**Background**

Police bomb squads need a portable tracked robot with a gripping arm. It goes up to a suspect object in place of a technician, looks at it, and lifts or moves it. A regional pool owns the robots and lends them to many crews. They are bumped off kerbs, hosed down, carried by people in a hurry and repaired between calls.

**Goals**

- Lift 6.8 kg, if possible throughout the arm's reach.
- Reach 1.1 m ahead of the robot's foremost point, and 1.5 m above the floor.
- Grip objects up to 100 mm across.
- Drive at 2.5 km/h or more, and climb stairs of up to 40 degrees with the load.
- Work for 3 hours on one charge. Crews must be able to change the battery in the field.
- Show the operator the way ahead and behind, an overview, and the gripper at work.
- Keep arm and load where they are if power or radio fails.

**Constraints**

- Width at most 410 mm, for train and coach aisles. Height at most 430 mm when packed.
- Mass at most 29 kg, so that two people can carry it upstairs.
- 24 V system, charged from the squads' 29.6 V, 3 A chargers.
- A stop both on the radio console, which is supplied separately, and on the robot.
- Rain, mud, dust and washing down; drops from kerbs and single steps.
- 100 robots a year. This is a premium product: reliability comes before price, but tooling must pay for itself at this volume.
- The maker is a small-series machine builder. It has its own machining, sheet metal, welding and printing, and suppliers for castings, mouldings, gears, heat treatment, finishing, electronics and standard parts.

## Design

**Staying on the stairs**

I start with the stairs, because they set the length. Common nosings lie about 325 mm apart along the slope. To rest on two of them at all times, the robot needs about 650 mm of track on the ground. A rigid track that long makes a robot over 800 mm long, which is awkward on a landing. I take short main tracks with axles 440 mm apart, and a swinging flipper with its own track at each corner. With the flippers level, the wheel centres span 440 + 2 × 194 = 828 mm. Folded in, they leave tracks 610 mm long.

The flippers of one axle share a 17 mm shaft that runs through the hollow wheel hubs, so two gearboxes serve four flippers. Robot and load weigh about 40 kg. Standing on one pair takes 40 × 9.81 × 0.194 = 76 N m, and the gearbox is rated at 77, with 93 at its current limit. A tolerance ring in the worm wheel slips at 100 N m, so that a fall doesn't break teeth, which bear 123. Each flipper's root wheel is bolted to the main wheel, and its track needs no motor.

On 40 degrees the loaded robot pulls back with 40 × 9.81 × sin 40° = 252 N. At the belt's 72.6 mm pitch radius that is 18 N m. Each side has a 52 mm gear motor of 8.4 N m and a chain from 12 to 18 teeth, which gives 12 N m a side after losses, 24 in all. Two of these motors end to end, at 138 mm each without shafts, don't fit the 190 mm inside the hull. They lie across it at diagonal corners instead, and the flipper gearboxes take the other two.

The tracks are natural rubber on an aramid band, which holds the 9.5 mm tooth pitch. An acetal skid backs the lower run where a nosing pushes it up.

**An arm that stays up without power**

The arm has a turret, shoulder, elbow, wrist, endless claw roll and grip. At full stretch the load hangs 1.385 m from the shoulder: 6.8 × 9.81 × 1.385 = 92 N m. The arm's own weight adds about 50, so the shoulder must give 142 N m.

Planetary gearing alone would need a large gearhead, and a brake that holds all of this. A worm set is compact and resists being driven back: its lead angle is 5.7 degrees, and greased friction is worth about 7.3. The price is an efficiency near 42%. The results are:

- Shoulder: 15 N m × 28 teeth × 0.416 = 174 N m, for 142 needed.
- Elbow: 10 × 22 × 0.416 = 91 N m, for 77.
- Wrist: 2.6 × 28 × 0.39 = 28 N m, for 21.

Vibration can make a worm creep, so these three motors also have spring brakes. Their worms are case-hardened steel and the wheels aluminium bronze. Shoulder and elbow turn in bronze bushes, which shocks don't brinell.

The upper arm is a 45 mm square aluminium tube with a 2.5 mm wall. Its section modulus is 5,700 mm³, so 142 N m gives 25 MPa, and under 30 on the section that is left at its holes, or 90 at a hole's edge, of 275 at yield. The elbow and wrist motors hide in the tubes. Side plates of 7075 hold each tube on the hexagon ends of the shaft, and hollow dowels round the screws take the shear.

The turret turns on a crossed roller bearing, 35 × 95 × 15. With about 155 N m on it, the equivalent load is 2 × 155 / 0.066 = 4.7 kN, against 22.3 kN static. The turret's drive gives 32 N m. That can turn a stretched, loaded arm on a side slope of about 12 degrees, no more.

**A claw beside the wrist**

I hang the claw 64 mm to the left of the forearm. In line, its body could only begin in front of the wrist's gear housing; beside it, the body begins 24 mm behind the axis. That shortens the lever by about 50 mm and saves 3 N m at the wrist. It costs 67 N × 0.064 m = 4.3 N m of twist in the forearm, which a closed tube carries easily, at 0.8 MPa.

For the grip I weigh a lead screw with links against a worm between two wheels. The links add pins and gaps that fill with grit. The worm drives both fingers directly and resists being driven back when the motor is off. It gives 3 × 18 × 0.34 / 2 = 9.2 N m a finger, or 70 N at the pads, 130 mm out. At a friction of 0.7 the two ribbed pads hold about 99 N; the load weighs 67. Grippers are sized for twice the load, so the motor must give 3 × 134 / 99 = 4.1 N m, perhaps in a wider spindle. This motor and its brake, with the room and the wires for them, have still to be worked out. The model doesn't have them, and it isn't released without them.

**Power, wires and water**

Two lithium iron phosphate packs in series hold 25.6 V × 11.1 Ah = 284 Wh. Their eight cell groups finish charging at 29.2 V, which leaves room for a diode behind the 29.6 V charger. Packs inside the hull would mean opening it in the rain. They stand in the track loops instead, each on a sealed plug with two thumb screws.

A power board carries the fuses, the drive relay and the track bridges; a control board drives the arm and flippers. The console opens the relay. The mushroom button on the deck is also the main switch: it cuts all logic, which shuts every bridge and brake.

The arm's wires pass through the hollow turret shaft in a PTFE liner. A dowel meets a screw just past ±100 degrees, so an overrun can't wind them up. Along the arm, cables run outside in clips, with free loops at the joints and M12 plugs, so a torn cable is changed without opening a tube. There are cameras in front, behind, on a folding mast and at the claw, and a 10x zoom beside the claw.

**Made a hundred at a time**

I don't expect casting tools for housings to pay at this volume. Hull, gear housings and claw are milled from plate and bar, round parts are turned, flat ones laser cut. Only the tracks and finger pads get moulds. Motors, bearings, seals, chains, cameras and radios are bought.

Gearboxes are built on the bench. Their lip seals go in from outside once the lid is on, and then the worm with its motor. Next come the two side plates with hubs and drives, the end walls, the floor in sealant and the boards. The deck goes on complete with its turret, then masts, tracks and flippers, and last the arm, its cables and the batteries. For service the deck lifts 130 mm while still plugged in.

**What it meets and what it owes**

- Width: met in nominal size only. It is 410 mm over the flipper bars, which are recessed for their screw heads. On a flat face these would make it 417. Tolerances have no room yet, so shaft and bars must end slightly further in.
- Packed height: about 385 mm over the forearm's clips, with the claw pitched down; to be tested with the cable loops.
- Mass: missed. I estimate 33.4 kg against 29. The ten gear motors alone weigh about 5.6 kg. Will the buyer let the packs (2.6 kg) be carried apart, and accept 30.8 kg for the rest?
- Reach: met, 1.21 m beyond level flippers for 1.1, and 1.65 m high for 1.5.
- Lift: missed at full reach. The drives hold 6.8 kg there, but I estimate that the robot stays down only to 1.2 m from the turret's axis ahead, and 0.6 m at the side. A strain bridge on the turret's base reads the moment, and the controller stops at 80% of tipping, so the usable reach is shorter still. More needs a heavier, longer or wider robot, so I ask the buyer what load will do there.
- Grip: missed in force, with 99 N for the 134 of twice the load. The claw opens 110 mm at the roots of the pads and 154 at the tips. Its fingers flare when they are so far open, so their hold on a 100 mm object is to be tested.
- Speed: met. 99 rpm × 456 mm of belt a turn is 2.7 km/h, for 2.5.
- Stairs: to be tested. The drives give 24 N m for 18, before the tracks' own drag, and grip on the nosings is unproven. Motors of 7 N m would run at 3.2 km/h, but give only 20 N m, and drag would eat the 2 between. The test must show that the 6 N m now left cover the drag. The balance with the load on 40 degrees has still to be worked out.
- Three hours: to be tested. The packs allow 95 W on average.
- Battery change in the field: missed in some positions. It works with the hull shut, but only if the flippers are swung out. The thumb screws have 12 mm heads, which clear the cleats of the front flipper's track by 2 mm. Heads of 16 mm, 2 mm further out, could lie 1.5 mm behind a cleat. The controller must yet be made to save enough charge to swing the flippers out: both pairs take 120 W for 18 s, or 0.6 Wh. A robot that still goes dead in the wrong position must first be charged a little through its socket and moved. This stays open: the flippers need a hand release, or the buyer's agreement.
- Views: met, with five cameras.
- Holding without power: met at rest by the worms at shoulder, elbow and wrist, missed at the grip. If vibration frees the worms, the brakes must hold up to 142 / 28 = 5.1 N m at the gearheads, which their supplier has to confirm. The turret has a worm alone, and the claw's roll only its gearhead's friction; these are to be tested. The grip has a worm alone too, and if it creeps it drops its load, so its motor needs a spring brake, in a longer spindle. All wires to the claw are taken, so the brake must share the wrist brake's, through 17-pin plugs at the claw.
- 24 V and charger: met.
- Both stops: the robot's is fitted, and the console's, which is supplied separately, opens the drive relay. The one on the robot is a latching mushroom button, because anyone caught by the arm must be able to hit it, not turn it. Its collar stands 1 mm higher, so that a flat knock doesn't strand the robot beside a bomb. Whether a gloved palm still latches it is to be tested; if not, the collar must come down. Twisted free, it starts only the logic; nothing moves before the console's next command.
- Rain, mud, dust, washing down and drops: to be tested. The shoulder has no clutch, and its teeth see 87 of 128 MPa at full lift, so a drop's blow must be worked out first.
- Cost: not costed. Quotes must show that the moulds pay for themselves.

Four weak spots remain. The elbow asks 10 N m of a 32 mm gearhead, which needs a high-torque series that a supplier must confirm. If one flipper takes all 100 N m, the shaft's 13 mm square sees about 220 MPa, before its cross hole is counted, of about 290 at yield. The hole must be worked in, and may call for a steel shaft. The shoulder housing passes the track cleats by only about 1 mm with the tensioner fully up, so the turntable must rise or the tensioner's travel shrink. The shoulder's motor driver may reach about 119 °C at its current limit, of 150 allowed, to be measured in the closed hull.

design.py (build123d, millimetres) builds the pieces and their assembly, and ends with product, the parts list, where each made piece names the folder of its shop programs. Its other words: bodies: what moves as one, the first standing still; joins: how the copies of a body hold; joints: a tree, each at 0 in the pose drawn; stops: copies that meet at the end of a range; couples: gears, screws, belts and cables; order: each copy with the way it comes from, and how far; show: about six seconds of the product at work; yearly: how many are made in a year; spec: the ratings, loads, sizes and flows of such a product; drives: what moves each axis; tools: tool points with their payload; harnesses: wires and cables with their ends, holds and runs, cut to length. Part 1 of 5:

FILE: design.py
"""Portable tracked bomb disposal robot: two tracks, four flippers and a five-axis arm with a claw. x right, y forward, z up."""
import math
from functools import cache
from types import SimpleNamespace as Sizes

from build123d import *


RIGHT, LEFT, FORE, AFT, UP, DOWN = (1, 0, 0), (-1, 0, 0), (0, 1, 0), (0, -1, 0), (0, 0, 1), (0, 0, -1)
SIDES = (1, -1)

# Screws and fits. Every screw and worm plug goes in with medium threadlocker, which also seals the holes that are tapped through,
# and silicone closes the joints of the turret box, gear lids, tube ends and stop collar; neither is listed as a join
PITCH = {2: 0.4, 2.5: 0.45, 3: 0.5, 4: 0.7, 5: 0.8, 6: 1.0, 8: 1.25}  # ISO 261 coarse
CLEAR = {2: 2.4, 2.5: 2.9, 3: 3.4, 4: 4.5, 5: 5.5, 6: 6.6}  # ISO 273 medium
SINK = 2.24  # head of an ISO 10642 screw, in diameters
RIVET_NUT = {3: (8, 0.8, 9, 3.7), 4: (9, 1, 11, 4.5)}  # head, its height, length, thread; in a hole 2 over the thread
SLIP, TIGHT, LEAD = 0.06, 0.03, 0.4  # play of a pilot, interference of a press fit, lead-in chamfer
FIT = 0.01  # bearing seats: k5 shafts, M7 bores
KEYWAY = {6: (2, 1), 8: (2, 1), 10: (3, 1.4), 12: (4, 1.8), 25: (8, 2.7)}  # DIN 6885, at 25 the low form: width, and depth in the hub

# Ball bearings and lip seals: bore, outside, width
B6000, B6705, B6802, B6805, B6903 = (10, 26, 8), (25, 32, 4), (15, 24, 5), (25, 37, 7), (17, 30, 7)
B7001, B7002, B7201, B71800 = (12, 28, 8), (15, 32, 9), (12, 32, 10), (10, 19, 5)
HUB_SEAL, TURRET_SEAL, SPINDLE_SEAL = (28, 35, 4), (56, 68, 5), (25, 30, 3)

# Worm gearboxes. The output turns about z; the worm lies along x at y = -centres, its motor toward -x
# The worms are case-hardened, their flanks polished instead of ground
# They slide at under 0.1 m/s, in synthetic worm gear grease, on throated wheels that are run in under load.
# All worm wheels are aluminium bronze CuAl10Fe5Ni5
# Each wheel is bonded to its shaft's hexagon (bar) with retaining compound. Plain: the output turns in bronze bushes, which don't brinell.
# With the rated lift at full reach, or a slipping clutch:  Large  Heavy  Medium  Small  Grip  bears (ISO 14521, under 1500 hours)
#   torque, N m                                               100    142      77     21    18
#   shear at the tooth root, MPa                              104     87      69     53    54    128
#   mean flank pressure, MPa                                  740    780     750    580   690   1170
#   static safety of the worm's bearings                      1.6    1.7     1.6    1.6
# Rim ends: the y at which the rim round the lid stops square, behind and ahead of the axis. End play: of wheel and shaft between the output bearings
LARGE = Sizes(name="Large", module=1.5, teeth=36, worm=18, centres=36, thread=20, face=13, bar=19, shaft=17, hexagon=14, screw=4,
              bearing=B6903, plain=False, seal=(17, 25, 4), thrust=B7001, nose=B7001, room=24, width=46, chamber=59, barrel=72, lid=4, lid_screw=3,
              front=33, rear=42, plug=30, motor_shaft=8, flange=5, flange_tap=9, magnet_z=-8, probe_z=-10.3, probe_long=34, rim_ends=(5, -19), end_play=0.1)
HEAVY = Sizes(**vars(LARGE) | dict(name="Heavy", module=2, teeth=28, worm=20, centres=38, face=16, shaft=18, hexagon=15, bearing=(18, 26, 7), plain=True,
                                   seal=(18, 24, 4), thrust=B7002, nose=B7201, chamber=61, front=38, plug=33, motor_shaft=10,  # the nose bearing clears the teeth by 1.1
                                   flange_tap=8.1, rim_ends=(5, -10), end_play=0.3))
MEDIUM = Sizes(name="Medium", module=2, teeth=22, worm=20, centres=32, thread=20, face=14, bar=16, shaft=15, hexagon=12, screw=3,
               bearing=(15, 23, 7), plain=True, seal=(15, 21, 3), thrust=B7001, nose=B7001, room=21, width=41, chamber=49, barrel=58, lid=2.5, lid_screw=2.5,
               front=31, rear=61, plug=30, motor_shaft=8, flange=4, flange_tap=7, magnet_z=-7, probe_z=-9.3, probe_long=55,
               rim_ends=(-9.5, -7), end_play=0.3)
SMALL = Sizes(name="Small", module=1.25, teeth=28, worm=15, centres=25, thread=16, face=10, bar=16, shaft=15, hexagon=12, screw=3,
              bearing=B6802, plain=False, seal=(15, 21, 3), thrust=B71800, nose=B71800, room=20, width=36, chamber=39, barrel=48, lid=2.5, lid_screw=2.5,
              front=25, rear=61, plug=21, motor_shaft=6, flange=4, flange_tap=7, magnet_z=-5, probe_z=-7.8, probe_long=50, rim_ends=(0, -8), end_play=0.1)
GRIP = Sizes(name="Grip", module=1.5, teeth=18, worm=15.5, centres=21.25, thread=16, face=9)  # 9.2 N m at the stall, 18 with the rated lift on one finger
BACKLASH, PRESSURE_ANGLE = 0.12, 20
# The wheels of flippers and turret sit on a tolerance ring, which slips at 100 N m; the magnet is on the hub, so that no angle is lost
CLUTCH = Sizes(groove=40, bore=42, wide=10, strip=0.4, waves=30, flange=46, end=10.5)
CIRCLIPS = {25: (23.9, 1.2, 28.8), 42: (39.5, 1.75, 47)}  # DIN 471: groove, thickness, outside
PLUG_T, PLUG_PITCH = 6, 1  # threaded plug that sets the worm's bearings
FLANGE_RELIEF = 22  # a countersink keeps the shoulder's motor flange off the turning inner ring of the worm's bearing
WORM_KEYWAY = 17  # from the worm's motor end
MAGNET = (25, 32, 3)  # ring magnet on the wheel's hub
PROBE_D = 4  # Hall probe that reads it
MOUNT_PCD, PILOT = 50, (34, 1.5)  # screws and pilot on the back of a large gearbox
BACK_POCKET = (15, 8)  # between these screws: diameter, depth
FOOT = 23  # a large gearbox's foot, from its worm's axis
COLLAR = (26, 29)  # a small gearbox's collar, behind its output axis

# Planetary gear motors with keyed shafts: diameter, length, pilot, bolt circle, its screws, shaft, shaft length
TRACK_MOTOR = Sizes(d=52, long=138, boss=32, pcd=42, screw=4, shaft=12, out=24, torque=8.4, rpm=148)
SHOULDER_MOTOR = Sizes(d=42, long=119, boss=20, pcd=35, screw=4, shaft=10, out=22)
FLIPPER_MOTOR = Sizes(d=42, long=92, boss=20, pcd=35, screw=3, shaft=8, out=20)
TURRET_MOTOR = Sizes(d=32, long=84, boss=18, pcd=26, screw=3, shaft=8, out=20)
ELBOW_MOTOR = Sizes(d=32, long=130, boss=18, pcd=26, screw=3, shaft=8, out=19)
WRIST_MOTOR = Sizes(d=28, long=108, boss=14, pcd=22, screw=3, shaft=6, out=18)
CLAW_MOTOR = Sizes(d=22, long=62, boss=12, pcd=18, screw=2, shaft=6, out=18, torque=3, rpm=20)

# Each gearbox with its motor: rated N m and rpm at the worm, spring brake on the motor, flange or spigot, corner screws, probe from the worm's axis
WORM_FRICTION, GRIP_EFFICIENCY = 0.12, 0.34  # greased; the grip worm also thrusts on plain bronze
CURRENT_LIMIT = 1.2  # peak over rated, set by a resistor at each driver
FLIPPER_BOX = Sizes(name="Flipper", g=LARGE, motor=FLIPPER_MOTOR, watts=60, torque=5.5, rpm=72, brake=False, housing="Hull gear housing",
                    square=46, corner=18, probe=26.5, travel=230)
TURRET_BOX = Sizes(name="Turret", g=LARGE, motor=TURRET_MOTOR, watts=30, torque=2.3, rpm=90, brake=False, housing="Hull gear housing",
                   square=46, corner=18, probe=26.5, travel=60)
SHOULDER_BOX = Sizes(name="Shoulder", g=HEAVY, motor=SHOULDER_MOTOR, watts=80, torque=15, rpm=35, brake=True, housing="Shoulder housing",
                     square=46, corner=18, probe=26.5, travel=60)
ELBOW_BOX = Sizes(name="Elbow", g=MEDIUM, motor=ELBOW_MOTOR, watts=60, torque=10, rpm=36, brake=True, housing="Elbow housing",
                  tube=45, wall=2.5, square=39.8, corner=15.5, probe=16.5, top=1, travel=50)
WRIST_BOX = Sizes(name="Wrist", g=SMALL, motor=WRIST_MOTOR, watts=30, torque=2.6, rpm=75, brake=True, housing="Wrist housing",
                  tube=38, wall=2, square=33.8, corner=13, probe=14, top=-1, travel=65)

# Hull
HULL_X, HULL_Y, WALL, SKIN = 103, 265, 8, 2  # half width, half length, plates, what their pockets leave
GROUND_CLEARANCE, FLOOR_T, DECK_Z, DECK_T = 38, 3, 160, 5
GASKET_T, SEAM_T, SQUEEZE = 1, 0.5, 0.2  # thick and thin gaskets as cut, and the share by which they are squeezed
GASKET, SEAM = GASKET_T * (1 - SQUEEZE), SEAM_T * (1 - SQUEEZE)
PORT_GASKET, BATTERY_GASKET = (16, 22), (32, 42)  # rings round cable holes
FLOOR_Z, UNDER_DECK = GROUND_CLEARANCE + FLOOR_T, DECK_Z - DECK_T
RIM_Z, INSIDE_X, INSIDE_Y = UNDER_DECK - GASKET, HULL_X - WALL, HULL_Y - WALL
RIM_X, RIM_Y = HULL_X - WALL / 2, HULL_Y - WALL / 2
DECK_SCREWS = [(s * RIM_X, y) for s in SIDES for y in (-200, -90, 20, 110, 170, 240)] + [(x * 50, s * RIM_Y) for s in SIDES for x in SIDES]
# Sides, ends and floor meet metal to metal, bedded in polyurethane sealant; two dowels locate each corner
FLOOR_PITCH, CORNER_DOWEL, CORNER_DOWELS = 56, (4, 16), [(s * RIM_Y, z) for s in SIDES for z in (72, 124)]
# Both are pressed into the side plate. In the end wall the lower one is tight and keeps the axles in line; the upper one's hole is reamed wider, for their distance's scatter
WALL_DOWEL_HOLES = (CORNER_DOWEL[0] - FIT, CORNER_DOWEL[0] + 0.1)
FLOOR_SCREWS = [(s * RIM_X, (k + 0.5) * FLOOR_PITCH) for s in SIDES for k in range(-5, 5)] + [((k + 0.5) * FLOOR_PITCH, s * RIM_Y) for s in SIDES for k in range(-2, 2)]
CORNER_SCREWS = [(s * RIM_Y, z) for s in SIDES for z in (55, 140)]
SIDE_POCKETS = {1: [(-180, -146), (-128, -80), (-24, 132), (152, 180)], -1: [(-180, -70), (-24, 60), (80, 128), (152, 180)]}
SIDE_LOBES = {1: [((-46, 0), (52, 126))], -1: [((-46, 0), (52, 126)), ((30, 110), (109, RIM_Z - 14))]}  # of these pockets: y and z
DECK_POCKETS = [((-80, -14), (-252, -205)), ((14, 80), (-252, -205)), ((-38, 40), (-128, 2)), ((-80, 44), (24, 108)), ((-80, -56), (-114, 16)), ((46, 80), (-44, 2)),
                ((-80, -52), (-199, -142)), ((58, 80), (-199, -118))]
FLOOR_POCKETS = [((-86, 86), (78, 248)), ((-86, -24), (-248, -78)), ((44, 86), (-248, -62)), ((26, 78), (-44, 0)), ((26, 78), (16, 60))]
CAMERA_Z, CAMERA, CAMERA_NOSE, CAMERA_SCREW = 118, 28, 22, 10.5  # cube cameras: height in the end walls, side, lens ring, screws
WINDOW, FLOOD_LAMP_SIZE = (50, 56, 3), (34, 28, 18)
FLOOD_LAMP, MICROPHONE, CHARGE_SOCKET = (68, 132), (-68, 132), (-44, 130)  # x and z on the front wall
LAMP_GUARD = Sizes(wide=26, back=25, drop=12, thick=1.5, screw=14)  # an angle over the deck's edge, above the flood lamp

# Deck fittings, x and y
RAIL_X, RAIL_W, RAIL_H, RAIL_Y = 88, 12, 22, (-262, 85)
RAIL_SCREWS, HANDLE_Y, HANDLE, HANDLE_H, HANDLE_D, HANDLE_R = (-210, 70), -20, 100, 34, 8, 16
FERRULE = (HANDLE_D + 0.1, RAIL_W, 6)  # round each foot of a handle
SPEAKER, SPEAKER_D, SPEAKER_EARS = (30, 12), 56, 68
SWITCH, STUB_ANTENNA, ACCESSORY_SOCKET = (58, 56), (49, -104), (0, -228)
# The main switch is a mushroom button: its M16 x 1 stem, which ends so far under the deck's top, its head and height; its collar's bore and outside, floor and gaps
BUTTON = Sizes(stem=16, under=22, head=29, high=21, collar=(35, 40), floor=6, gap=18)
MAST_GLAND, RADIO_GLAND = (58, -55), (-62, -128)
VIDEO_RADIO, VIDEO_RADIO_SIZE = (-48, -38), (26, 84, 26)
HATCH, HATCH_SIZE, HATCH_OPENING, HATCH_T, HATCH_INSET = (3, -166), (98, 68), (70, 40), 3, 4.5
# The hatch's rim bears on the deck, and squeezes the closed-cell EPDM foam in its recess by a third, with about 100 N
HATCH_SEAL, HATCH_RECESS, FOAM_SQUEEZE = (82, 52), 1, 1 / 3
MAST_PIVOT, MAST_W, MAST_HIGH = (-296, 206), 22, {1: 170, -1: 94}  # y and z; camera mast right, antenna mast left
BRACKET_T, BRACKET_SCREWS, KNOB_STUD = 6, [(-252, 172), (-230, 172)], 25
MAST_FOLD, MAST_HEEL, MAST_STOP = {1: 82, -1: 86}, 25, (MAST_PIVOT[0] + MAST_W / 2 + 4.3, 185)  # they fold forward onto the handles
MAST_CAMERA, WHIP = (44, 44, 58), 115

# Running gear. Along an axle, z is the distance from the robot's middle
AXLE_Y, AXLE_Z = 220, 85
WHEEL_TEETH, WHEEL_R, GROOVE_R, GROOVE = 48, 71, 3.3, 2.7
BELT_T, BELT_TOOTH, CLEAT = 4, 2.4, (16, 7, 10)  # cleat: foot, crest, height
TRACK_PITCH, CORD_T, CORD_COVER = 9.5, 0.6, 1  # the pitch holds on the aramid band inside a track: 141 teeth in a main track, 76 in a flipper's
CORD = WHEEL_TEETH * TRACK_PITCH / (2 * math.pi) - WHEEL_R  # from a track's inner face
# The band is stretched over winding noses on the mould's core, one in each tooth gap, and stands on a ledge of every sixth; they leave fine grooves
WINDING_NOSE, LEDGE_EVERY = 1, 6
WHEEL_PHASE = AXLE_Y % TRACK_PITCH / TRACK_PITCH * 360 / WHEEL_TEETH  # so far each wheel stands turned to meet the teeth
MAIN_WHEEL, FLIPPER_WHEEL, FLANGE_T, FLANGE_D, BELT_PLAY = (110.5, 161.5), (165.5, 191.5), 2, 150, 0.5  # each wheel has two flanges
RIM_BORE, RIM_PCD, RIM_IN, SPOKE = 116, 125, 66.2, 12
RIM_RIB = 4  # a rib under the middle of each rim runs from spoke to spoke
MAIN_WEB, FLIPPER_WEB, HUB_PCD = (146, 152), (186.5, 191.5), 40
HUB_BEARINGS, CARRIER_END, CARRIER_D, CARRIER_PCD, HUB_END = (101, 127), 139, 72, 60, 191.4
BUSH = (17.15, 21, 12, 1.5)  # bore, outside, length, flange: pressed in, it leaves 0.13 of play
FLIPPER, TIP_R, BAR, BAR_W, SQUARE = 194, 27, (197, 205), 26, 13
BAR_BOSS, BAR_FLAT, SQUARE_RAMP = 4, 14, 3.5  # a boss lengthens the bar's seat; flat under its cross screw; ramps lead the seals over the square
# The bar is solid beside the root wheel and a deep channel beyond it: 100 N a strand bends its tip 0.8 inward, of 3 to the main track
BAR_RIB, BAR_POCKETS = (77, 158), [((81, 141), 2.5), ((160, 180), 3)]  # pockets: ends, and the web that is left
BAR_SCREW, TIP_FLANGE, TIP_POCKET = 148, 1.5, (31, FLIPPER_WHEEL[1] - 2)  # a screw in the bar's face; the tip wheel's inner flange, and its pocket's hub and floor
BAR_SINK = 3.4  # recesses in the bar's face keep its screw heads within the robot's width
TIP_CIRCLIP = (27.2, 1.2, 22)  # DIN 472 26: groove, thickness, inside
DROOP = 12.4  # the flippers' lower runs lie flat on the floor
SHOE_Y, SHOE_R, SHOE_RISE, SHOE_HALF, SHOE_Z = -60, 300, 26, 58, 163  # tensioner under the upper run
MAIN_LOOP = [(AXLE_Y, 0, WHEEL_R), (SHOE_Y, WHEEL_R + SHOE_RISE - SHOE_R, SHOE_R), (-AXLE_Y, 0, WHEEL_R)]
FLIPPER_LOOP = [(0, 0, WHEEL_R), (FLIPPER, 0, TIP_R + BELT_TOOTH)]
SLIDE, SLIDE_SCREWS, SHOE_SCREWS = (149, 155), (84, 114), [(-14, 171), (14, 171)]
SHOE_TRAVEL = (-12, 20)  # from where it is drawn: it lets the track's loop out by 2.6 and takes it up by 7.8
SKID_HALF, SKID_OUT, SKID_TOP, SKID_SCREWS = 132, 120, 57, [(k * 60, 46.5) for k in range(-2, 3)]
SKID_SOLE, SOLE_T, SKID_LIP = 146, 6, (3, 5.5)  # the sole reaches 10 past the track's middle; a lip, thick and deep, guides its inner edge
# A pack of twelve 26650 cells (4S3P, 142 Wh in 0.83 l) stands on the skid in each track's loop, 15 under its teeth, the two in series
BATTERY_Y, BATTERY_Z, BATTERY_OUT = (-26, 134), (SKID_TOP + 0.2, 147), 161
# It slides on to a plug that is sealed into the hull, and two captive thumb screws hold it on posts; the hull stays shut while it is off
BATTERY_PLUG, BATTERY_RECESS, PLUG_HOLE, PLUG_SCREWS = (sum(BATTERY_Y) / 2, 123), 2, 18, 25
BATTERY_POST, BATTERY_LUG, THUMB_STUD = 40, 6, 12
BATTERY_SCREWS = [(y, BATTERY_Z[1] - 11) for y in (BATTERY_Y[0] - 8, BATTERY_Y[1] + 8)]

# Chain drive, 06B
CHAIN_PITCH, ROLLER, LINKS, SPROCKET_TEETH, SPROCKET_T, CHAIN_Z = 9.525, 6.35, 40, (18, 12), 5.3, 86
CHAIN_CENTRES, CHAIN_SLOPE = 118.7, -8.45
MOTOR_AT = (CHAIN_CENTRES * math.cos(math.radians(CHAIN_SLOPE)), CHAIN_CENTRES * math.sin(math.radians(CHAIN_SLOPE)))
MOTOR_PLATE, POSTS, SPROCKET_GRUB, SPROCKET_HUB = (66, 71), [(33, -15), (33, 30), (-36, 5)], 77.5, 14
HUB_KEY = (5, 16)  # height and length: 78 MPa at the peak torque. Each sprocket is keyed, with a set screw on its key

# Turret and arm
TURRET_Y, SHOULDER_Y, SHOULDER_Z = 170, 260, 242
SLEW = Sizes(bore=35, outside=95, wide=15, inner_pcd=45, outer_pcd=83)  # crossed roller bearing
# A dowel under the turret's base meets a cap screw on the deck 3 degrees past each end of the slew, so that the loom cannot be wound up
STOP_DOWEL, STOP_R, STOP_ANGLE = (8, 20), 70, 110
SLEW_Z, MOUNT_T, CABLE_BORE = UNDER_DECK - SLEW.wide, 6, 10.9
# The loom turns in a PTFE liner, and leaves the shaft's lower end over a bell mouth
LINER_BORE, LINER_D, LINER_PROUD, LOOM_GUIDE = 10, 11, 2, Sizes(d=21, seat=5, flare=4.5)
# A strain bridge on the base's left rib reads the arm's overturning moment, with the drives at rest too: size, y and z
MOMENT_SENSOR, MOMENT_SENSOR_AT = (24, 6, 1.8), (196, 212)
ANCHOR_SCREW, LID_ANCHOR, BASE_ANCHOR = 9, (0, 24), (-20.5, 112)  # screwed tie anchors at both ends of the loom's turning length
TURNTABLE_RISE = 13  # above the deck: the shoulder housing slews over the tracks' cleats with the tensioners fully up
BASE_Z = (DECK_Z + TURNTABLE_RISE, SHOULDER_Z - HEAVY.centres - FOOT)
BASE_RIB, BASE_NOSE = (126, 215), SHOULDER_Y + 7
BOX_X, BOX_Y, BOX_TOP, BOX_WALL, LID_T = 29, (68, 240), 239, 3, 2
BOX_SCREWS, BOX_SOCKET, BOX_CAP = (104, 138), (88, 221), (8, 92)
BOX_RIB_SCREWS, BOX_WAIST = {("Cap", 4): [(170, 192), (200, 192)], ("Button", 3): [(216, 190), (216, 208)]}, 146
BOX_LID_SCREWS = [(s * 24.8, BOX_Y[0] + 4.2) for s in SIDES] + [(s * 26, y) for s in SIDES for y in (BOX_WAIST, SHOULDER_Y - 48)]
FOOT_SCREWS = [(x, z * 18.5) for x in (-26, -13, 0) for z in SIDES]
CHIN_START, CHIN_FLAT, CHIN_BEVEL = 10, 4, 20  # the shoulder housing's chin is raised and bevelled, to pass over the tracks as the turret slews
UPPER_ARM, UPPER_OFFSET, UPPER_START = 537, 57, 58
FOREARM, FORE_OFFSET, FORE_START = 564, 31, 35
PLUG_LIP, PLATE_T = 2, 8
# A fork of two side plates carries each tube; a hollow dowel round each screw takes the shear
SHOULDER_FORK = Sizes(name="Shoulder", g=HEAVY, box=ELBOW_BOX, start=UPPER_START, offset=UPPER_OFFSET, screw=5, long=30, dowel=7, spacer=8,
                      bolts=[(UPPER_START + x, UPPER_OFFSET + s * 9) for x in (9, 27) for s in SIDES])
ELBOW_FORK = Sizes(name="Elbow", g=MEDIUM, box=WRIST_BOX, start=FORE_START, offset=FORE_OFFSET, screw=4, long=20, dowel=6, spacer=2,
                   bolts=[(FORE_START + x, FORE_OFFSET + s * 8) for x in (8, 24) for s in SIDES])
ARM_SOCKET, ARM_CAP, ARM_INLET = 78, 108, 126  # along the upper arm
MOUNT_HOLES = [(160, -14), (400, -14), (440, -14), (440, 14)]  # for accessories, on the upper arm's top
UPPER_CLIPS, FORE_CLIPS, CLIP_IN, CLIP_REACH, CABLE_D = (100, 170, 400), (280, 398), 6.5, 11.2, 6.5
TIE_MOUNT, SIDE_TIES = (12.5, 3.6), [(137, 140), (175, 147)]
PLUG_EXIT = (26, 0, 22)  # where the cable leaves an angled M12 plug
JUNCTION, JUNCTION_OUT, JUNCTION_SOCKETS = (84, 150), 51, (105, 129)  # along the forearm, and to its left
WARNING_LAMP, WARNING_LAMP_SIZE = 92, (50, 26, 26)
JUNCTION_NUTS, LAMP_NUTS = (57, -10), 40  # their rivet nuts: apart, and from the tube's middle
SPOT_LAMP, SPOT_LAMP_SCREWS, SPOT_LAMP_LEAD = (19, -20, 31), (-10, 10), 84  # diameter, ends along the wrist housing
UPPER_ANGLE, FORE_ANGLE, CLAW_ANGLE = 154, 0, 2
SHOULDER_TRAVEL, ELBOW_TRAVEL, WRIST_TRAVEL, TURRET_TRAVEL, FLIPPER_TRAVEL, GRIP_TRAVEL = (-32, 188), 185, 90, 100, (-50, 160), 28

# Claw: z runs along the roll axis from the wrist's, y up, x to the left
CLAW_X, CLAW_DROP, ROLL_CENTRES, ROLL_MODULE, ROLL_TEETH = 64, 10, 30, 1, (38, 22)
CLAW_Z, CLAW_R, CLAW_TOP, BAY_X, BAY_LOW, BAY_END, GEAR_CASE_END = (-24, 82), 23, 47, 52, -10, 64, 100
CLAW_LID_SCREWS = [(-18.5, -18.5), (-10, 42), (47.5, 42.5), (47.5, -5.5)]
GEAR_CASE_SCREWS = [(-18, -18), (18, -18), (-17.5, 19), (17.5, 19)]
ROLL_BEARINGS, ROLL_GEAR, ROLL_HUB, ROLL_PIN, ROLL_MOTOR_Z = (50, 93), (85, 92), (31, 76), 80, 79
CLAW_BUSH, PINION_END = (10, 12, 3, 1), ROLL_GEAR[1] - 0.1  # bore, outside, length, flange
SPINDLE, SPINDLE_FLATS, GRIP_MOTOR_Z, CHEEK_SCREWS = (14, 124), 20, 100, (107, 119)
FINGER_Z, NOSE, CHEEK_T, PIVOT_D, FINGER_PIN = 146, (162, 172), 4, 8, 8
FINGER_ROOT, SHROUD_GAP = 12.5, 0.4  # a shroud between the cheeks keeps grease in the grip's mesh and grit out
FINGER_W, FORK_W, TIP_W, TIP_Z, TIP_LONG, TIP_SCREWS = 13, 19.8, 26, 241, 64, [(7, 8), (6, 16.5)]
FINGER_POCKET, TIP_HOLE = Sizes(arc=[(174, 35.5), (200, 35.5), (230, 23)], wide=9, deep=2), (21, 11)
TIP_ROOT, TIP_HOLLOW, PAD_T, PAD_RIB = 17, (36, 3.5), 2, 4  # a pad lines each tip from its root on: length and depth of its hollow, its thickness and rib pitch
WRIST_PLATE_T, WRIST_PLATE_SCREWS, WRIST_LINK, TIE_ROD = 8, [(38, 14), (71, 14)], (39, 45), (64, -18.5)
LINK_CLIP, LINK_R = 36, (14, 6)
CLAW_SOCKET, CLAW_GLAND, CLAW_CAMERA = (39.5, 22), (36, -14), (37.5, 20)
ZOOM_X, ZOOM_Z, ZOOM_Y, ZOOM_W, ZOOM_HOOD, ZOOM_LENS, PEDESTAL_Z = 24, (0, 78), (61, 116), 50, 18, 94, 36

# Output shafts: gear set, ends, length of the hexagon at each end, bore
SHOULDER_END, ELBOW_END = (fork.box.tube / 2 + fork.spacer + PLATE_T for fork in (SHOULDER_FORK, ELBOW_FORK))
SHOULDER_SHAFT = (HEAVY, (-SHOULDER_END, SHOULDER_END), (PLATE_T, PLATE_T), 0)
ELBOW_SHAFT = (MEDIUM, (-ELBOW_END, ELBOW_END), (PLATE_T, PLATE_T), 0)
WRIST_SHAFT = (SMALL, (-WRIST_LINK[1], CLAW_X - CLAW_R), (WRIST_LINK[1] - WRIST_LINK[0], WRIST_PLATE_T), 0)
TURRET_SHAFT = (LARGE, (-41, LARGE.width / 2 + LOOM_GUIDE.seat + 0.5), (11.5, 0), CABLE_BORE)

# Boards: middle, size
BOARD_Z, BOARD_T = FLOOR_Z + 6, 1.6
POWER_BOARD, CONTROL_BOARD = Sizes(at=(52, 8), size=(76, 124)), Sizes(at=(-41, -8), size=(100, 124))
DATA_RADIO, DATA_RADIO_SIZE = (10, -169), (56, 56, 16)
# The four large drivers, on the control board. Under each, a gap pad and a bonded block lead its heat into the floor, 14 K/W in all
DRIVERS, HEAT_BLOCK, GAP_PAD = {"SHOULDER": (-22, 37), "ELBOW": (-2, 39), "FRONT": (31, 24), "REAR": (-29, -34)}, (16, 5), 1.27

# The nets on each connector of the boards, from pin 1 on
AXIS_BOXES = {"FRONT": FLIPPER_BOX, "REAR": FLIPPER_BOX, "TURRET": TURRET_BOX, "SHOULDER": SHOULDER_BOX, "ELBOW": ELBOW_BOX, "WRIST": WRIST_BOX}
MOTOR_NETS = {axis: [f"{axis}_A", f"{axis}_B"] + [f"{axis}_BRAKE", "GND"] * box.brake for axis, box in AXIS_BOXES.items()}
MOTOR_NETS |= {axis: [f"{axis}_A", f"{axis}_B", "+12V", "GND", f"{axis}_PULSE"] for axis in ("ROLL", "GRIP")}
PROBE_NETS = {axis: ["+12V", "GND", f"{axis}_ANGLE"] for axis in AXIS_BOXES}
AXIS_NETS = {axis: MOTOR_NETS[axis] + PROBE_NETS[axis] for axis in AXIS_BOXES}
ELBOW_NETS = list(dict.fromkeys(AXIS_NETS["ELBOW"]))
CLAW_NETS = ["ROLL_A", "ROLL_B", "GRIP_A", "GRIP_B", "+12V", "GND", "ROLL_PULSE", "GRIP_PULSE", "ZOOM", "VIDEO_CLAW", "VIDEO_ZOOM", "SCREEN"]
ARM_NETS = CLAW_NETS + ["WRIST_A", "WRIST_B", "WRIST_BRAKE", "WRIST_ANGLE", "SPOT"]
POWER_BOARD.pins = {"J1": ["GND", "BAT"], "J2": ["KEY", "+24V"], "J3": ["LEFT_A", "LEFT_B"], "J4": ["RIGHT_A", "RIGHT_B"],
                    **{ref: ["+5V", "GND", f"{side}_ENC_A", f"{side}_ENC_B", "+24V", f"{side}_BRAKE"] for ref, side in (("J5", "LEFT"), ("J6", "RIGHT"))},
                    "J7": ["GND", "+24V_ARM"], "J8": ["+24V", "GND", "LINK_DOWN", "LINK_UP"], "J9": ["CHARGE", "GND"]}
CONTROL_BOARD.pins = {"J1": POWER_BOARD.pins["J7"], "J2": POWER_BOARD.pins["J8"], "J3": AXIS_NETS["FRONT"], "J4": AXIS_NETS["REAR"], "J5": AXIS_NETS["TURRET"],
                      "J6": AXIS_NETS["SHOULDER"] + ELBOW_NETS + ["MOMENT"], "J7": ["+12V", "GND", "VIDEO_FRONT", "+12V", "FLOOD", "MIC", "GND"],
                      "J8": ["+12V", "GND", "VIDEO_REAR"], "J9": ["+12V", "GND", "VIDEO_MAST"], "J10": ["+12V", "GND", "VIDEO"],
                      "J11": ["+12V", "GND", "RADIO_IN", "RADIO_OUT", "SPEECH", "MIC"], "J12": ["SPEAKER", "GND"], "J13": ARM_NETS + ["SCREEN"]}


# ---------------------------------------------------------------- Features

def polar(r, angle, about=(0, 0)):
    return about[0] + r * math.cos(math.radians(angle)), about[1] + r * math.sin(math.radians(angle))


def ring(pcd, count, z=0, start=0, about=(0, 0)):
    """Points on a bolt circle."""
    return [(*polar(pcd / 2, start + 360 * k / count, about), z) for k in range(count)]


def at(point, way=UP, x=None):
    """A place whose z axis points the given way."""
    return Plane(point, x_dir=x or (FORE if abs(Vector(way).X) > 0.999 else Vector(way).cross(Vector(RIGHT)).cross(Vector(way))), z_dir=way).location


def block(xs, ys, zs, r=0, axis=Axis.Z, mode=Mode.ADD):
    """A box between two x, two y and two z, its edges along the axis rounded."""
    with BuildPart(mode=Mode.PRIVATE) as box:
        with Locations(tuple(sum(v) / 2 for v in (xs, ys, zs))):
            Box(*(abs(v[1] - v[0]) for v in (xs, ys, zs)))
        if r:
            fillet(box.edges().filter_by(axis), r)
    add(box.part, mode=mode)


def boss(points, way, d, length, mode=Mode.ADD):
    with Locations(*(at(p, way) for p in points)):
        Cylinder(d / 2, length, align=(Align.CENTER, Align.CENTER, Align.MIN), mode=mode)


def drill(points, way, d, depth):
    boss(points, way, d, depth, Mode.SUBTRACT)


def blind(points, way, d, depth):
    """Holes that end in the drill's point."""
    with BuildSketch(Plane.XZ, mode=Mode.PRIVATE) as section:
        Polygon((0, 0), (d / 2, 0), (d / 2, depth), (0, depth + 0.3 * d), align=None)
    with Locations(*(at(p, way) for p in points)):
        add(Solid.revolve(section.sketch.face(), 360, Axis.Z), mode=Mode.SUBTRACT)


def tap(points, way, d, depth):
    """Blind tapped holes: the tap drill goes two pitches further."""
    drill(points, way, d, depth)
    blind(points, way, d - PITCH[d], depth + 2 * PITCH[d])


def mouth(points, way, d, wide):
    """A 90 degree countersink from a hole's diameter out to wide."""
    with Locations(*(at(p, way) for p in points)):
        Cone(wide / 2, d / 2, (wide - d) / 2, align=(Align.CENTER, Align.CENTER, Align.MIN), mode=Mode.SUBTRACT)


def sink(points, way, d, depth):
    """Clearance holes for countersunk screws."""
    drill(points, way, CLEAR[d], depth)
    mouth(points, way, CLEAR[d], SINK * d)


def seat(points, way, d, depth):
    """Bores with a lead-in."""
    drill(points, way, d, depth)
    mouth(points, way, d, d + 2 * LEAD)


def broken(profile):
    """(diameter, z) or (diameter, z, chamfer) corners as plain (radius, z) corners."""
    corners, out = [Vector(p[0] / 2, p[1]) for p in profile], []
    for k, (p, here) in enumerate(zip(profile, corners)):
        cut = [here + (other - here).normalized() * p[2] for other in (corners[k - 1], corners[(k + 1) % len(corners)])] if len(p) > 2 else [here]
        out += [(c.X, c.Y) for c in cut]
    return out


def turned(*profile, place=Location(), mode=Mode.ADD):
    """Revolves a half section about z."""
    with BuildSketch(Plane.XZ, mode=Mode.PRIVATE) as section:
        Polygon(*broken(profile), align=None)
    add(Solid.revolve(section.sketch.face(), 360, Axis.Z).moved(place), mode=mode)


def prism(plane, corners, amount, mode=Mode.ADD):
    """Extrudes a polygon; a corner's third number is its radius."""
    with BuildSketch(mode=Mode.PRIVATE) as outline:
        Polygon(*(c[:2] for c in corners), align=None)
        for c in corners:
            if len(c) > 2:
                fillet(outline.vertices().sort_by_distance((*c[:2], 0))[0], c[2])
    extrude(plane * outline.sketch.face(), amount, dir=plane.z_dir, mode=mode)


def hexagon(flats, corner=30):
    return [polar(flats / math.sqrt(3), corner + 60 * k) for k in range(6)]


def tangent_angle(a, b):
    """Where a belt leaves circle a (x, y, r) for circle b, going anticlockwise."""
    return math.degrees(math.atan2(b[1] - a[1], b[0] - a[0]) - math.acos((a[2] - b[2]) / math.dist(a[:2], b[:2])))


def wraps(circles):
    """Each circle of a belt with the angles between which the belt lies on it."""
    leave = [tangent_angle(a, b) for a, b in zip(circles, circles[1:] + circles[:1])]
    return [(c, leave[k - 1], leave[k - 1] + (leave[k] - leave[k - 1]) % 360) for k, c in enumerate(circles)]


def wrapped(circles, grow=0):
    """The face inside a taut belt round these circles."""
    arcs = [[polar(c[2] + grow, t, c) for t in (a, (a + b) / 2, b)] for c, a, b in wraps(circles)]
    with BuildSketch(mode=Mode.PRIVATE) as face:
        with BuildLine():
            for arc, after in zip(arcs, arcs[1:] + arcs[:1]):
                ThreePointArc(*arc)
                Line(arc[2], after[0])
        make_face()
    return face.sketch.face()


def gear_face(module, teeth, backlash=BACKLASH, rise=0):
    """Involute teeth, the first on +x; rise is how far the cutter stands off its full depth."""
    pitch, angle = module * teeth / 2, math.radians(PRESSURE_ANGLE)
    base, root, tip = pitch * math.cos(angle), pitch - 1.25 * module + rise, pitch + module
    involute, thick = lambda a: math.tan(a) - a, math.pi * module / 2 + 2 * rise * math.tan(angle) - backlash
    half = lambda r: math.degrees(thick / (2 * pitch) + involute(angle) - involute(math.acos(min(1, base / r))))
    with BuildSketch(mode=Mode.PRIVATE) as face:
        with BuildLine():
            for k in range(teeth):
                flank = lambda r, side, tooth=k: polar(r, 360 * tooth / teeth + side * half(r))
                for side in SIDES:
                    Spline(*(flank(root + (tip - root) * step / 5, side) for step in range(6)))
                RadiusArc(flank(tip, 1), flank(tip, -1), tip)
                Line(flank(root, 1), flank(root, -1, k + 1))
        make_face()
    return face.sketch.face()


def lead_angle(g):
    return math.degrees(math.atan(g.module / g.worm))


def worm_efficiency(g):
    lead, drag = math.radians(lead_angle(g)), math.atan(WORM_FRICTION / math.cos(math.radians(PRESSURE_ANGLE)))
    return math.tan(lead) / math.tan(lead + drag) * (0.96 if g.plain else 1)


def hob_depth(g, z):
    """How far the worm's hob reaches toward the wheel's axis, in the plane z beside its own."""
    return math.sqrt((g.worm / 2 + 1.25 * g.module) ** 2 - z * z)


def hob_width(g, r):
    """Its thread at radius r, with the tip's corners rounded by 0.38 module (ISO 53)."""
    tip, corner = g.worm / 2 + 1.25 * g.module, 0.38 * g.module
    under = max(tip - r, 0)
    if under > g.module / 4:
        return math.pi * g.module + BACKLASH - groove_width(g, r)
    land = math.pi * g.module + BACKLASH - groove_width(g, tip) - 2 * corner * math.tan(math.radians(45 - PRESSURE_ANGLE / 2))
    return land + 2 * math.sqrt(under * (2 * corner - under))


def gap_edge(g, r, z, side):
    """Degrees from the middle of a wheel's gap to the flank that the worm generates at radius r in the plane z."""
    reach = math.acos(min(1, (g.centres - hob_depth(g, z)) / r))

    def swept(turn):
        depth = g.centres - r * math.cos(turn)
        return turn + (side * hob_width(g, math.hypot(depth, z)) + g.module * math.atan2(z, depth) - 2 * r * math.sin(turn)) / (g.module * g.teeth)

    return side * math.degrees(max(side * swept(reach * k / 40) for k in range(-40, 41)))


def throat_section(g, z):
    root, tip = g.centres - hob_depth(g, z), g.module * (g.teeth / 2 + 1)
    flanks = {side: [(r, gap_edge(g, r, z, side)) for r in (root + (tip - root) * (step / 7) ** 2 for step in range(8))] for side in SIDES}
    low, high = ([Vector(*polar(r, 180 / g.teeth + angle), z) for r, angle in flanks[side]] for side in (-1, 1))
    crest = [high[-1], (*polar(tip, (360 / g.teeth + sum(flank[-1][1] for flank in flanks.values()) / 2)), z), low[-1].rotate(Axis.Z, 360 / g.teeth)]
    tooth = [Edge.make_spline(low[::-1], parameters=range(8)), Edge.make_line(low[0], high[0]), Edge.make_spline(high, parameters=range(8)), Edge.make_three_point_arc(*crest)]
    return Wire([edge.rotate(Axis.Z, 360 * k / g.teeth) for k in range(g.teeth) for edge in tooth])


def throated_teeth(g):
    """A worm wheel's right-handed teeth, centred on z = 0. Their flanks are the worm's envelope, so the two touch along lines."""
    add(Solid.make_loft([throat_section(g, g.face * k / 4) for k in range(-2, 3)]))


def worm_turns(g):
    """The leads that the threading tool runs on each side of the worm's middle."""
    return math.ceil(g.thread / 2 / (math.pi * g.module) + 0.4)


def groove_width(g, r):
    return math.pi * g.module / 2 + 2 * (r - g.worm / 2) * math.tan(math.radians(PRESSURE_ANGLE))


def worm_thread(g):
    """Cuts a right-handed worm of one start; at z = 0 its groove faces +x."""
    lead, root, over = math.pi * g.module, g.worm / 2 - 1.25 * g.module, g.worm / 2 + g.module + 0.3
    with BuildSketch(Plane.XZ, mode=Mode.PRIVATE) as groove:
        Polygon(*((r, side * groove_width(g, r) / 2) for r, side in ((root, -1), (over, -1), (over, 1), (root, 1))), align=None)
    turn = Solid.sweep(groove.sketch.face(), Wire([Edge.make_helix(lead, lead, g.worm / 2)]), is_frenet=True)
    for k in range(-worm_turns(g), worm_turns(g)):
        add(turn.moved(Location((0, 0, k * lead))), mode=Mode.SUBTRACT)


def key_top(d):
    """From a shaft's axis to the top of its key."""
    return d / 2 + KEYWAY[d][1] - 0.2


def keyway(d, z0, z1):
    """In a hub's bore, toward +x."""
    block((0, d / 2 + KEYWAY[d][1]), span(0, KEYWAY[d][0]), (z0, z1), mode=Mode.SUBTRACT)


def blind_keyway(d, z0, z1):
    """It ends in a cross hole, where the slotting tool runs out."""
    keyway(d, z0, z1)
    drill([(0, 0, z1)], RIGHT, KEYWAY[d][0] + 1.2, 2 * d)


def hexagon_flats(across, z0, z1, corner=30):
    with BuildSketch(Plane.XY.offset(z0), mode=Mode.PRIVATE) as waste:
        Circle(across)
        Polygon(*hexagon(across, corner), align=None, mode=Mode.SUBTRACT)
    extrude(waste.sketch, z1 - z0, mode=Mode.SUBTRACT)


def slots(points, way, along, travel, d, depth):
    with BuildSketch(*(Plane(p, x_dir=along, z_dir=way) for p in points), mode=Mode.PRIVATE) as slot:
        SlotCenterToCenter(travel, d)
    extrude(slot.sketch, depth, mode=Mode.SUBTRACT)


# ---------------------------------------------------------------- Worm gearboxes

def lid_screws(g, z):
    return [(*polar((g.chamber + g.barrel) / 4, angle), z) for angle in (-25, 55, 125, 205)]


def lid_seat(g):
    return g.width / 2 - 2 - g.lid


def flange_screws(box):
    """The motor flange's corner screws, as y and z from the worm's axis."""
    return [(y * box.corner, z * box.corner) for y in SIDES for z in SIDES if math.dist((y * box.corner, z * box.corner), (box.probe, box.g.probe_z)) > 6]


def probe_tip(box):
    """The x at which the Hall probe stands half a millimetre off the magnet."""
    return -math.sqrt((MAGNET[1] / 2 + 0.5) ** 2 - (box.g.centres - box.probe - PROBE_D / 2) ** 2)


def gear_cavity(box):
    """What is cut into every gear housing."""
    g = box.g
    drill([(0, 0, lid_seat(g))], UP, g.barrel + 1, g.width)
    for x, y in zip((-g.barrel, g.barrel), g.rim_ends):
        block((0, x), (y, g.barrel), (lid_seat(g), g.width), mode=Mode.SUBTRACT)
    seat([(0, 0, lid_seat(g))], DOWN, g.chamber, lid_seat(g) + g.room / 2)
    seat([(0, 0, -g.room / 2)], DOWN, g.bearing[1] - FIT, g.bearing[2])
    drill([(0, 0, 0)], DOWN, g.seal[1], g.width)
    tap(lid_screws(g, lid_seat(g)), DOWN, g.lid_screw, 6.5)
    seat([(-g.rear, -g.centres, 0)], RIGHT, g.thrust[1], g.rear + g.front)
    drill([(g.front, -g.centres, 0)], LEFT, g.plug, PLUG_T + 1)
    tap([(-g.rear, y - g.centres, z) for y, z in flange_screws(box)], RIGHT, g.screw, g.flange_tap)
    drill([(-g.rear, box.probe - g.centres, box.g.probe_z)], RIGHT, PROBE_D + 0.1, g.rear + probe_tip(box) + 0.3)


def seal_lead_in(g, pilot=0):
    """The housing's lip seal goes in from outside."""
    mouth([(0, 0, -g.width / 2 - pilot)], UP, g.seal[1], g.seal[1] + 2 * LEAD)


def chin_level(g):
    return -g.centres - g.plug / 2 - 2


def large_housing(box):
    g = box.g
    foot, chin = -g.centres - FOOT, (g.front, chin_level(g))
    brow = [(g.front, 0)] if g.front < g.barrel / 2 else [(g.front, -19), polar(g.barrel / 2, tangent_angle((g.front, -19, 0), (0, 0, g.barrel / 2)))]
    sole = [(g.front, foot)] if box is SHOULDER_BOX else [(14 - g.rear, foot), (26 - g.rear, chin[1])]
    with BuildSketch(Plane.XY.offset(-g.width / 2), mode=Mode.PRIVATE) as outline:
        Circle(g.barrel / 2)
        Polygon(polar(g.barrel / 2, 152), (-g.rear, -2), (-g.rear, foot), *sole, chin, *brow, align=None)
        if g.front < g.barrel / 2:
            fillet(outline.vertices().sort_by_distance((*chin, 0))[0], 1.5)
            for corner in ((g.front, -20), sole[1]):
                fillet(outline.vertices().sort_by_distance((*corner, 0))[0], 9)
    extrude(outline.sketch, g.width)
    gear_cavity(box)


def make_hull_gear_housing():
    with BuildPart() as housing:
        large_housing(FLIPPER_BOX)
        turned((LARGE.seal[1], 0), (PILOT[0] - SLIP, 0), (PILOT[0] - SLIP, PILOT[1]), (LARGE.seal[1], PILOT[1]), place=at((0, 0, -LARGE.width / 2), DOWN))
        seal_lead_in(LARGE, PILOT[1])
        drill(ring(MOUNT_PCD, 4, -LARGE.width / 2, 45), UP, 5, LARGE.width / 2)
        drill(ring(MOUNT_PCD + 2, 4, -LARGE.width / 2), UP, *BACK_POCKET)
        for s in SIDES:
            block((14 - LARGE.rear, LARGE.barrel), (-LARGE.barrel, -LARGE.barrel / 2 - 2), (s * (LARGE.plug / 2 + 2), s * LARGE.width), 8.5, mode=Mode.SUBTRACT)
    return housing.part


def make_shoulder_housing():
    with BuildPart() as housing:
        large_housing(SHOULDER_BOX)
        seal_lead_in(HEAVY)
        keel = (chin_level(HEAVY), CHIN_FLAT / 2)
        half = [keel, polar(HEAVY.width, 90 - CHIN_BEVEL, keel), (keel[0] - FOOT, HEAVY.width)]
        prism(Plane.YZ.offset(CHIN_START), half + mirrored(half), HEAVY.front, Mode.SUBTRACT)
        tap([(x, -HEAVY.centres - FOOT, z) for x, z in FOOT_SCREWS], FORE, 5, 13.3)
    return housing.part


def tube_screws(box, y):
    return [(-x, y, side * (box.tube / 2 - 8)) for x in (35, 49) for side in SIDES]


def spot_lamp_screws(z):
    return [(x, -SMALL.centres + 5, z) for x in SPOT_LAMP_SCREWS]


def make_arm_housing(box):
    """A small gearbox with a collar and a spigot for the arm's tube."""
    g, inner, outer = box.g, box.square / 2, box.tube / 2
    with BuildPart() as housing:
        with BuildSketch(Plane.XY.offset(-g.width / 2)):
            add(wrapped([(0, 0, g.barrel / 2), (5 - COLLAR[0], -g.centres - 14, 4), (g.front - 4, -g.centres - 14, 4), (g.front - 4, -10, 4)]))
            with Locations((-COLLAR[0], -g.centres)):
                Rectangle(COLLAR[0], 36, align=(Align.MIN, Align.CENTER))
            top = (-COLLAR[1], outer - g.centres)
            Polygon((0, 0), polar(g.barrel / 2, tangent_angle((0, 0, g.barrel / 2), (*top, 0))), top, (top[0], -g.centres), (0, -g.centres), align=None)
        extrude(amount=g.width)
        block((-COLLAR[1], -COLLAR[0]), (-g.centres - outer, -g.centres + outer), (-outer, outer))
        block((-g.rear, -COLLAR[1]), (-g.centres - inner, -g.centres + inner), (-inner, inner), 2, Axis.X)
        gear_cavity(box)
        seal_lead_in(g)
        tap(tube_screws(box, box.top * inner - g.centres), (0, -box.top, 0), 4, 9.2)
        if box is WRIST_BOX:
            tap(spot_lamp_screws(-g.width / 2), UP, 3, 5.6)
    return housing.part


def make_gear_lid(g):
    top, inside, under = g.width / 2, g.room / 2, lid_seat(g)
    with BuildPart() as lid:
        turned((g.seal[1], top), (g.seal[1], inside + g.bearing[2]), (g.bearing[1] - FIT, inside + g.bearing[2]), (g.bearing[1] - FIT, inside, LEAD),
               (g.chamber - SLIP, inside, LEAD), (g.chamber - SLIP, under), (g.barrel, under), (g.barrel, under + g.lid, LEAD),
               (g.bearing[1] + 8, under + g.lid), (g.bearing[1] + 8, top, LEAD))
        drill(lid_screws(g, under), UP, CLEAR[g.lid_screw], g.lid)
        if g is LARGE:
            tap([(LID_ANCHOR[0] - ANCHOR_SCREW, LID_ANCHOR[1], under + g.lid)], DOWN, 3, 5.5)
    return lid.part


def wheel_boss(g):
    """The outline of the boss that carries the magnet, from the bore outward."""
    end, nose, hub = (g.end_play - g.room) / 2, g.bar + 4.6, MAGNET[0] - SLIP
    return [(g.bar - 0.5, end), (nose, end), (nose, end + 0.4), (hub, end + 0.4, 0.3), (hub, g.magnet_z)]


def mirrored(half):
    return [(p[0], -p[1], *p[2:]) for p in reversed(half)]

def wheel_blank(g):
    tip = (g.module * (g.teeth + 2), -g.face / 2)
    half = [(CLUTCH.bore, -g.face / 2, 0.8), tip] if g is LARGE else [*wheel_boss(g), tip]
    return half + mirrored(half)


def make_worm_wheel(g):
    with BuildPart() as wheel:
        throated_teeth(g)
        if g is LARGE:
            drill([(0, 0, -g.face / 2)], UP, CLUTCH.bore, g.face)
            for s in SIDES:
                mouth([(0, 0, s * g.face / 2)], (0, 0, -s), CLUTCH.bore, CLUTCH.bore + 1.6)
        else:
            turned(*wheel_boss(g), *mirrored(wheel_boss(g)))
            prism(Plane.XY.offset(-g.room), hexagon(g.bar + 2 * SLIP, 0), 2 * g.room, Mode.SUBTRACT)
    return wheel.part


def clutch_hub_blank():
    g, land, (groove, thick, _) = LARGE, CLUTCH.bore - SLIP, CIRCLIPS[CLUTCH.bore]
    side, clip = g.face / 2, g.face / 2 + thick + 0.1
    return [*wheel_boss(g), (CLUTCH.flange, g.magnet_z), (CLUTCH.flange, -side), (land, -side), (land, -CLUTCH.wide / 2), (CLUTCH.groove, -CLUTCH.wide / 2),
            (CLUTCH.groove, CLUTCH.wide / 2), (land, CLUTCH.wide / 2), (land, side), (groove, side), (groove, clip), (land, clip), (land, CLUTCH.end, LEAD),
            (wheel_boss(g)[1][0], CLUTCH.end), *mirrored(wheel_boss(g)[:2])]


def make_clutch_hub():
    with BuildPart() as hub:
        turned(*clutch_hub_blank())
        prism(Plane.XY.offset(-LARGE.room), hexagon(LARGE.bar + 2 * SLIP, 0), 2 * LARGE.room, Mode.SUBTRACT)
    return hub.part


def make_output_bush(g):
    bore, outside, wide = g.bearing
    with BuildPart() as bush:
        turned((bore, 0, LEAD), (outside + TIGHT, 0, LEAD), (outside + TIGHT, wide, LEAD), (bore, wide, LEAD))
    return bush.part


def worm_blank(g):
    """The motor's keyed shaft floats in its bore. Its nose passes the wheel's teeth as it is screwed in."""
    journal, wide, nose, end = g.thrust[0] + FIT, g.thrust[2], g.nose[0] + FIT, g.front - PLUG_T
    neck, tip, collar, shoulder = g.worm - 2.5 * g.module - 0.25, g.worm + 2 * g.module, g.thrust[0] + 2.75, end - g.nose[2]
    waist = [(collar, 23 - g.rear), (neck, 23 - g.rear)] if collar > neck else []
    return [(0, 20 - g.rear), (g.motor_shaft, 20 - g.rear), (g.motor_shaft, 0.3 - g.rear), (journal, 0.3 - g.rear, 0.3), (journal, wide - g.rear),
            (collar, wide - g.rear), *waist, (neck, -g.thread / 2), (tip, -g.thread / 2), (tip, g.thread / 2), (neck, g.thread / 2),
            (neck, shoulder), (nose, shoulder), (nose, end - 0.3, 0.3), (0, end - 0.3)]


def worm_journals(g):
    return [{"d": bore + FIT, "from": z, "to": z + wide} for (bore, _, wide), z in ((g.thrust, -g.rear), (g.nose, g.front - PLUG_T - g.nose[2]))]


def make_worm(g):
    with BuildPart() as worm:
        turned(*worm_blank(g), place=Rot(0, 0, 45))
        worm_thread(g)
        blind_keyway(g.motor_shaft, -g.rear, WORM_KEYWAY - g.rear)
    return worm.part


def make_worm_plug(g):
    with BuildPart() as plug:
        turned((0, 1), (g.thrust[1] - 3, 1), (g.thrust[1] - 3, 0), (g.plug, 0, 0.7), (g.plug, PLUG_T, 0.7), (0, PLUG_T))
        blind(ring(12, 2, PLUG_T), DOWN, 3.2, 2.5)  # for a pin spanner
    return plug.part


def make_motor_flange(box):
    """The motor's axis is z, the motor below; +x points to the worm wheel."""
    g, motor, half = box.g, box.motor, box.square / 2 - 0.3
    with BuildPart() as flange:
        block((-half, half), (-half, half), (0, g.flange), 3)
        drill([(0, 0, 0)], UP, motor.boss, g.flange)
        if g is HEAVY:
            mouth([(0, 0, g.flange)], DOWN, motor.boss, FLANGE_RELIEF)
        sink(ring(motor.pcd, 4, g.flange), DOWN, motor.screw, g.flange)
        drill([(y, z, 0) for y, z in flange_screws(box)], UP, CLEAR[g.screw], g.flange)
        if box.probe < half:
            slots([(box.probe + 5, box.g.probe_z, 0)], UP, RIGHT, 10, PROBE_D + 0.6, g.flange)
    return flange.part


def shaft_blank(g, ends, bore):
    """Turned from hexagon bar, which stays as it is under the wheel."""
    d, corners, (a, b) = g.shaft + (-SLIP if g.plain else FIT), 1.16 * g.bar, span(0, g.room - g.end_play)
    inside = [(bore, ends[1], 0.8), (bore, ends[0], 0.8)] if bore else [(0, ends[1]), (0, ends[0])]
    return [*inside, (d, ends[0], 1), (d, a), (corners, a, LEAD), (corners, b, LEAD), (d, b), (d, ends[1], 1)]


def make_output_shaft(g, ends, flats, bore):
    """A shaft between two ends, with a hexagon of the given length at each. No weight takes up the hollow turret shaft's play, so its hexagon is a press fit."""
    with BuildPart() as shaft:
        turned(*shaft_blank(g, ends, bore))
        hexagon_flats(g.bar, *ends, 0)
        for end, long, way in zip(ends, flats, SIDES):
            if long:
                hexagon_flats(g.hexagon + (TIGHT if bore else -SLIP), end, end + way * long)
    return shaft.part


# ---------------------------------------------------------------- Hull

def level(points, z):
    return [(x, y, z) for x, y in points]


def corners_of(middle, size, inset):
    return [(middle[0] + a * (size[0] / 2 - inset), middle[1] + b * (size[1] / 2 - inset)) for a in SIDES for b in SIDES]


def span(middle, size):
    return middle - size / 2, middle + size / 2


def post_places():
    return [(MOTOR_AT[0] + x, MOTOR_AT[1] + y) for x, y in POSTS]


def lugs_of(middle, size):
    return [(middle[0], middle[1] + s * (size[1] / 2 + 5)) for s in SIDES]


def plug_screws(x):
    return [(x, y, BATTERY_PLUG[1]) for y in span(BATTERY_PLUG[0], PLUG_SCREWS)]


def make_side_plate(side):
    """The right one (1) is driven at its rear axle, the left one (-1) at its front; a flipper gearbox sits at the other."""
    inward, outer = (-side, 0, 0), side * HULL_X
    face = lambda points: [(outer, p[0], p[1]) for p in points]
    with BuildPart() as plate:
        block((side * INSIDE_X, outer), (-HULL_Y, HULL_Y), (FLOOR_Z, RIM_Z))
        for pocket in SIDE_POCKETS[side]:
            block((side * INSIDE_X, outer - side * SKIN), pocket, (FLOOR_Z + 11, RIM_Z - 14), 9, Axis.X, Mode.SUBTRACT)
        for lobe in SIDE_LOBES[side]:
            block((side * INSIDE_X, outer - side * SKIN), *lobe, 9, Axis.X, Mode.SUBTRACT)
        for y in (AXLE_Y, -AXLE_Y):
            block((side * INSIDE_X, outer - side * SKIN), span(y, 64), (RIM_Z - 33, RIM_Z - 14), 9, Axis.X, Mode.SUBTRACT)
            drill(face([(y, AXLE_Z)]), inward, PILOT[0], WALL)
            seat(face([(y, AXLE_Z)]), inward, B6805[1], HULL_X - HUB_BEARINGS[0])
            drill(face(ring(CARRIER_PCD, 4, about=(y, AXLE_Z))), inward, 5, WALL)
        sink(face(ring(MOUNT_PCD, 4, start=45, about=(side * AXLE_Y, AXLE_Z))), inward, 5, WALL)
        drill(face([(side * (x - AXLE_Y), AXLE_Z + y) for x, y in post_places()]), inward, 5, WALL)
        drill(face([(SHOE_Y, z) for z in SLIDE_SCREWS]), inward, 6, WALL)
        drill(face(SKID_SCREWS), inward, 4, WALL)
        drill(face(CORNER_SCREWS), inward, CLEAR[4], WALL)
        drill(face(CORNER_DOWELS), inward, CORNER_DOWEL[0] - FIT, WALL)
        tap(level([p for p in DECK_SCREWS if p[0] == side * RIM_X], RIM_Z), DOWN, 4, 9)
        tap(level([p for p in FLOOR_SCREWS if p[0] == side * RIM_X], FLOOR_Z), UP, 3, 8)
        drill(face(BATTERY_SCREWS), inward, 4, WALL)
        drill(face([BATTERY_PLUG]), inward, PLUG_HOLE, WALL)
        drill(plug_screws(outer), inward, CLEAR[3], WALL)
    return plate.part


def camera_screws(z=0, about=(0, 0)):
    return [(about[0] + s * CAMERA_SCREW, about[1] + s * CAMERA_SCREW, z) for s in SIDES]


def front_ports():
    return [(-x, z, 0) for x, z in (MICROPHONE, CHARGE_SOCKET)]


def make_end_wall(front):
    """Lying with its outside up: x across, y the height above the floor."""
    top = 121 if front else 140
    with BuildPart() as wall:
        block((-INSIDE_X, INSIDE_X), (FLOOR_Z, RIM_Z), (0, WALL))
        prism(Plane.XY, [(x, y, 7) for x, y in ((-82, 52), (82, 52), (82, top), (26, top), (26, 89), (-26, 89), (-26, top), (-82, top))], WALL - SKIN, Mode.SUBTRACT)
        drill([(0, CAMERA_Z, 0)], UP, CAMERA_NOSE + 0.2, WALL)
        drill(camera_screws(0, (0, CAMERA_Z)), UP, 3, WALL)
        for s in SIDES:
            tap([(s * INSIDE_X, z, WALL / 2) for _, z in CORNER_SCREWS[:2]], (-s, 0, 0), 4, 9)
            tap([(s * 50, RIM_Z, WALL / 2)], AFT, 4, 9)
            for (_, z), d in zip(CORNER_DOWELS, WALL_DOWEL_HOLES):
                blind([(s * INSIDE_X, z, WALL / 2)], (-s, 0, 0), d, CORNER_DOWEL[1] - WALL + 2)
        tap([(x, FLOOR_Z, WALL / 2) for x, y in FLOOR_SCREWS if y == RIM_Y], FORE, 3, 8)
        if front:
            drill([(-FLOOD_LAMP[0], FLOOD_LAMP[1], 0)], UP, 14, WALL)
            drill([(s * 13 - FLOOD_LAMP[0], FLOOD_LAMP[1], 0) for s in SIDES], UP, 3, WALL)
            drill(front_ports(), UP, 12, WALL)
        else:
            drill(level(corners_of((0, CAMERA_Z), WINDOW, 6), 0), UP, 3, WALL)
    return wall.part


def standoff_places():
    return [p for board in (POWER_BOARD, CONTROL_BOARD) for p in corners_of(board.at, board.size, 4.5) + [board.at]]


def make_floor():
    with BuildPart() as floor:
        block((-HULL_X, HULL_X), (-HULL_Y, HULL_Y), (0, FLOOR_T))
        for pocket in FLOOR_POCKETS:
            block(*pocket, (SKIN, FLOOR_T), 9, mode=Mode.SUBTRACT)
        sink(level(FLOOR_SCREWS, 0), UP, 3, FLOOR_T)
        drill(level(standoff_places() + lugs_of(DATA_RADIO, DATA_RADIO_SIZE), 0), UP, 3, FLOOR_T)
    return floor.part


def make_deck_gasket():
    with BuildPart() as gasket:
        block((-HULL_X, HULL_X), (-HULL_Y, HULL_Y), (0, GASKET_T))
        block((-INSIDE_X + 1, INSIDE_X - 1), (-INSIDE_Y + 1, INSIDE_Y - 1), (0, GASKET_T), 3, mode=Mode.SUBTRACT)
        drill(level(DECK_SCREWS, 0), UP, 4.2, GASKET_T)
    return gasket.part


def make_lamp_guard():
    """Its origin is the deck's front edge."""
    g = LAMP_GUARD
    with BuildPart() as guard:
        prism(Plane.YZ.offset(-g.wide / 2), [(-g.back, 0), (g.thick, 0, g.thick), (g.thick, -g.drop), (2 * g.thick, -g.drop), (2 * g.thick, g.thick, 2 * g.thick), (-g.back, g.thick)], g.wide)
        drill([(0, -g.screw, 0)], UP, CLEAR[4], g.thick)
    return guard.part


def make_cover_gasket(size, opening, inset, r):
    with BuildPart() as gasket:
        block(span(0, size[0]), span(0, size[1]), (0, SEAM_T), 3)
        drill(level(corners_of((0, 0), size, inset), 0), UP, 3.2, SEAM_T)
        block(span(0, opening[0]), span(0, opening[1]), (0, SEAM_T), r, mode=Mode.SUBTRACT)
    return gasket.part


def make_camera_gasket():
    with BuildPart() as gasket:
        block(span(0, CAMERA), span(0, CAMERA), (0, SEAM_T), 2)
        drill([(0, 0, 0)], UP, CAMERA_NOSE + 0.2, SEAM_T)
        drill(camera_screws(), UP, 3.2, SEAM_T)
    return gasket.part


def slew_screws(beside, z, y=0):
    """The outer ring's screws: those beside the turret go in from above, those under it from below."""
    return [p for p in ring(SLEW.outer_pcd, 8, z, 22.5, (0, y)) if (abs(p[0]) > BOX_X) == beside]
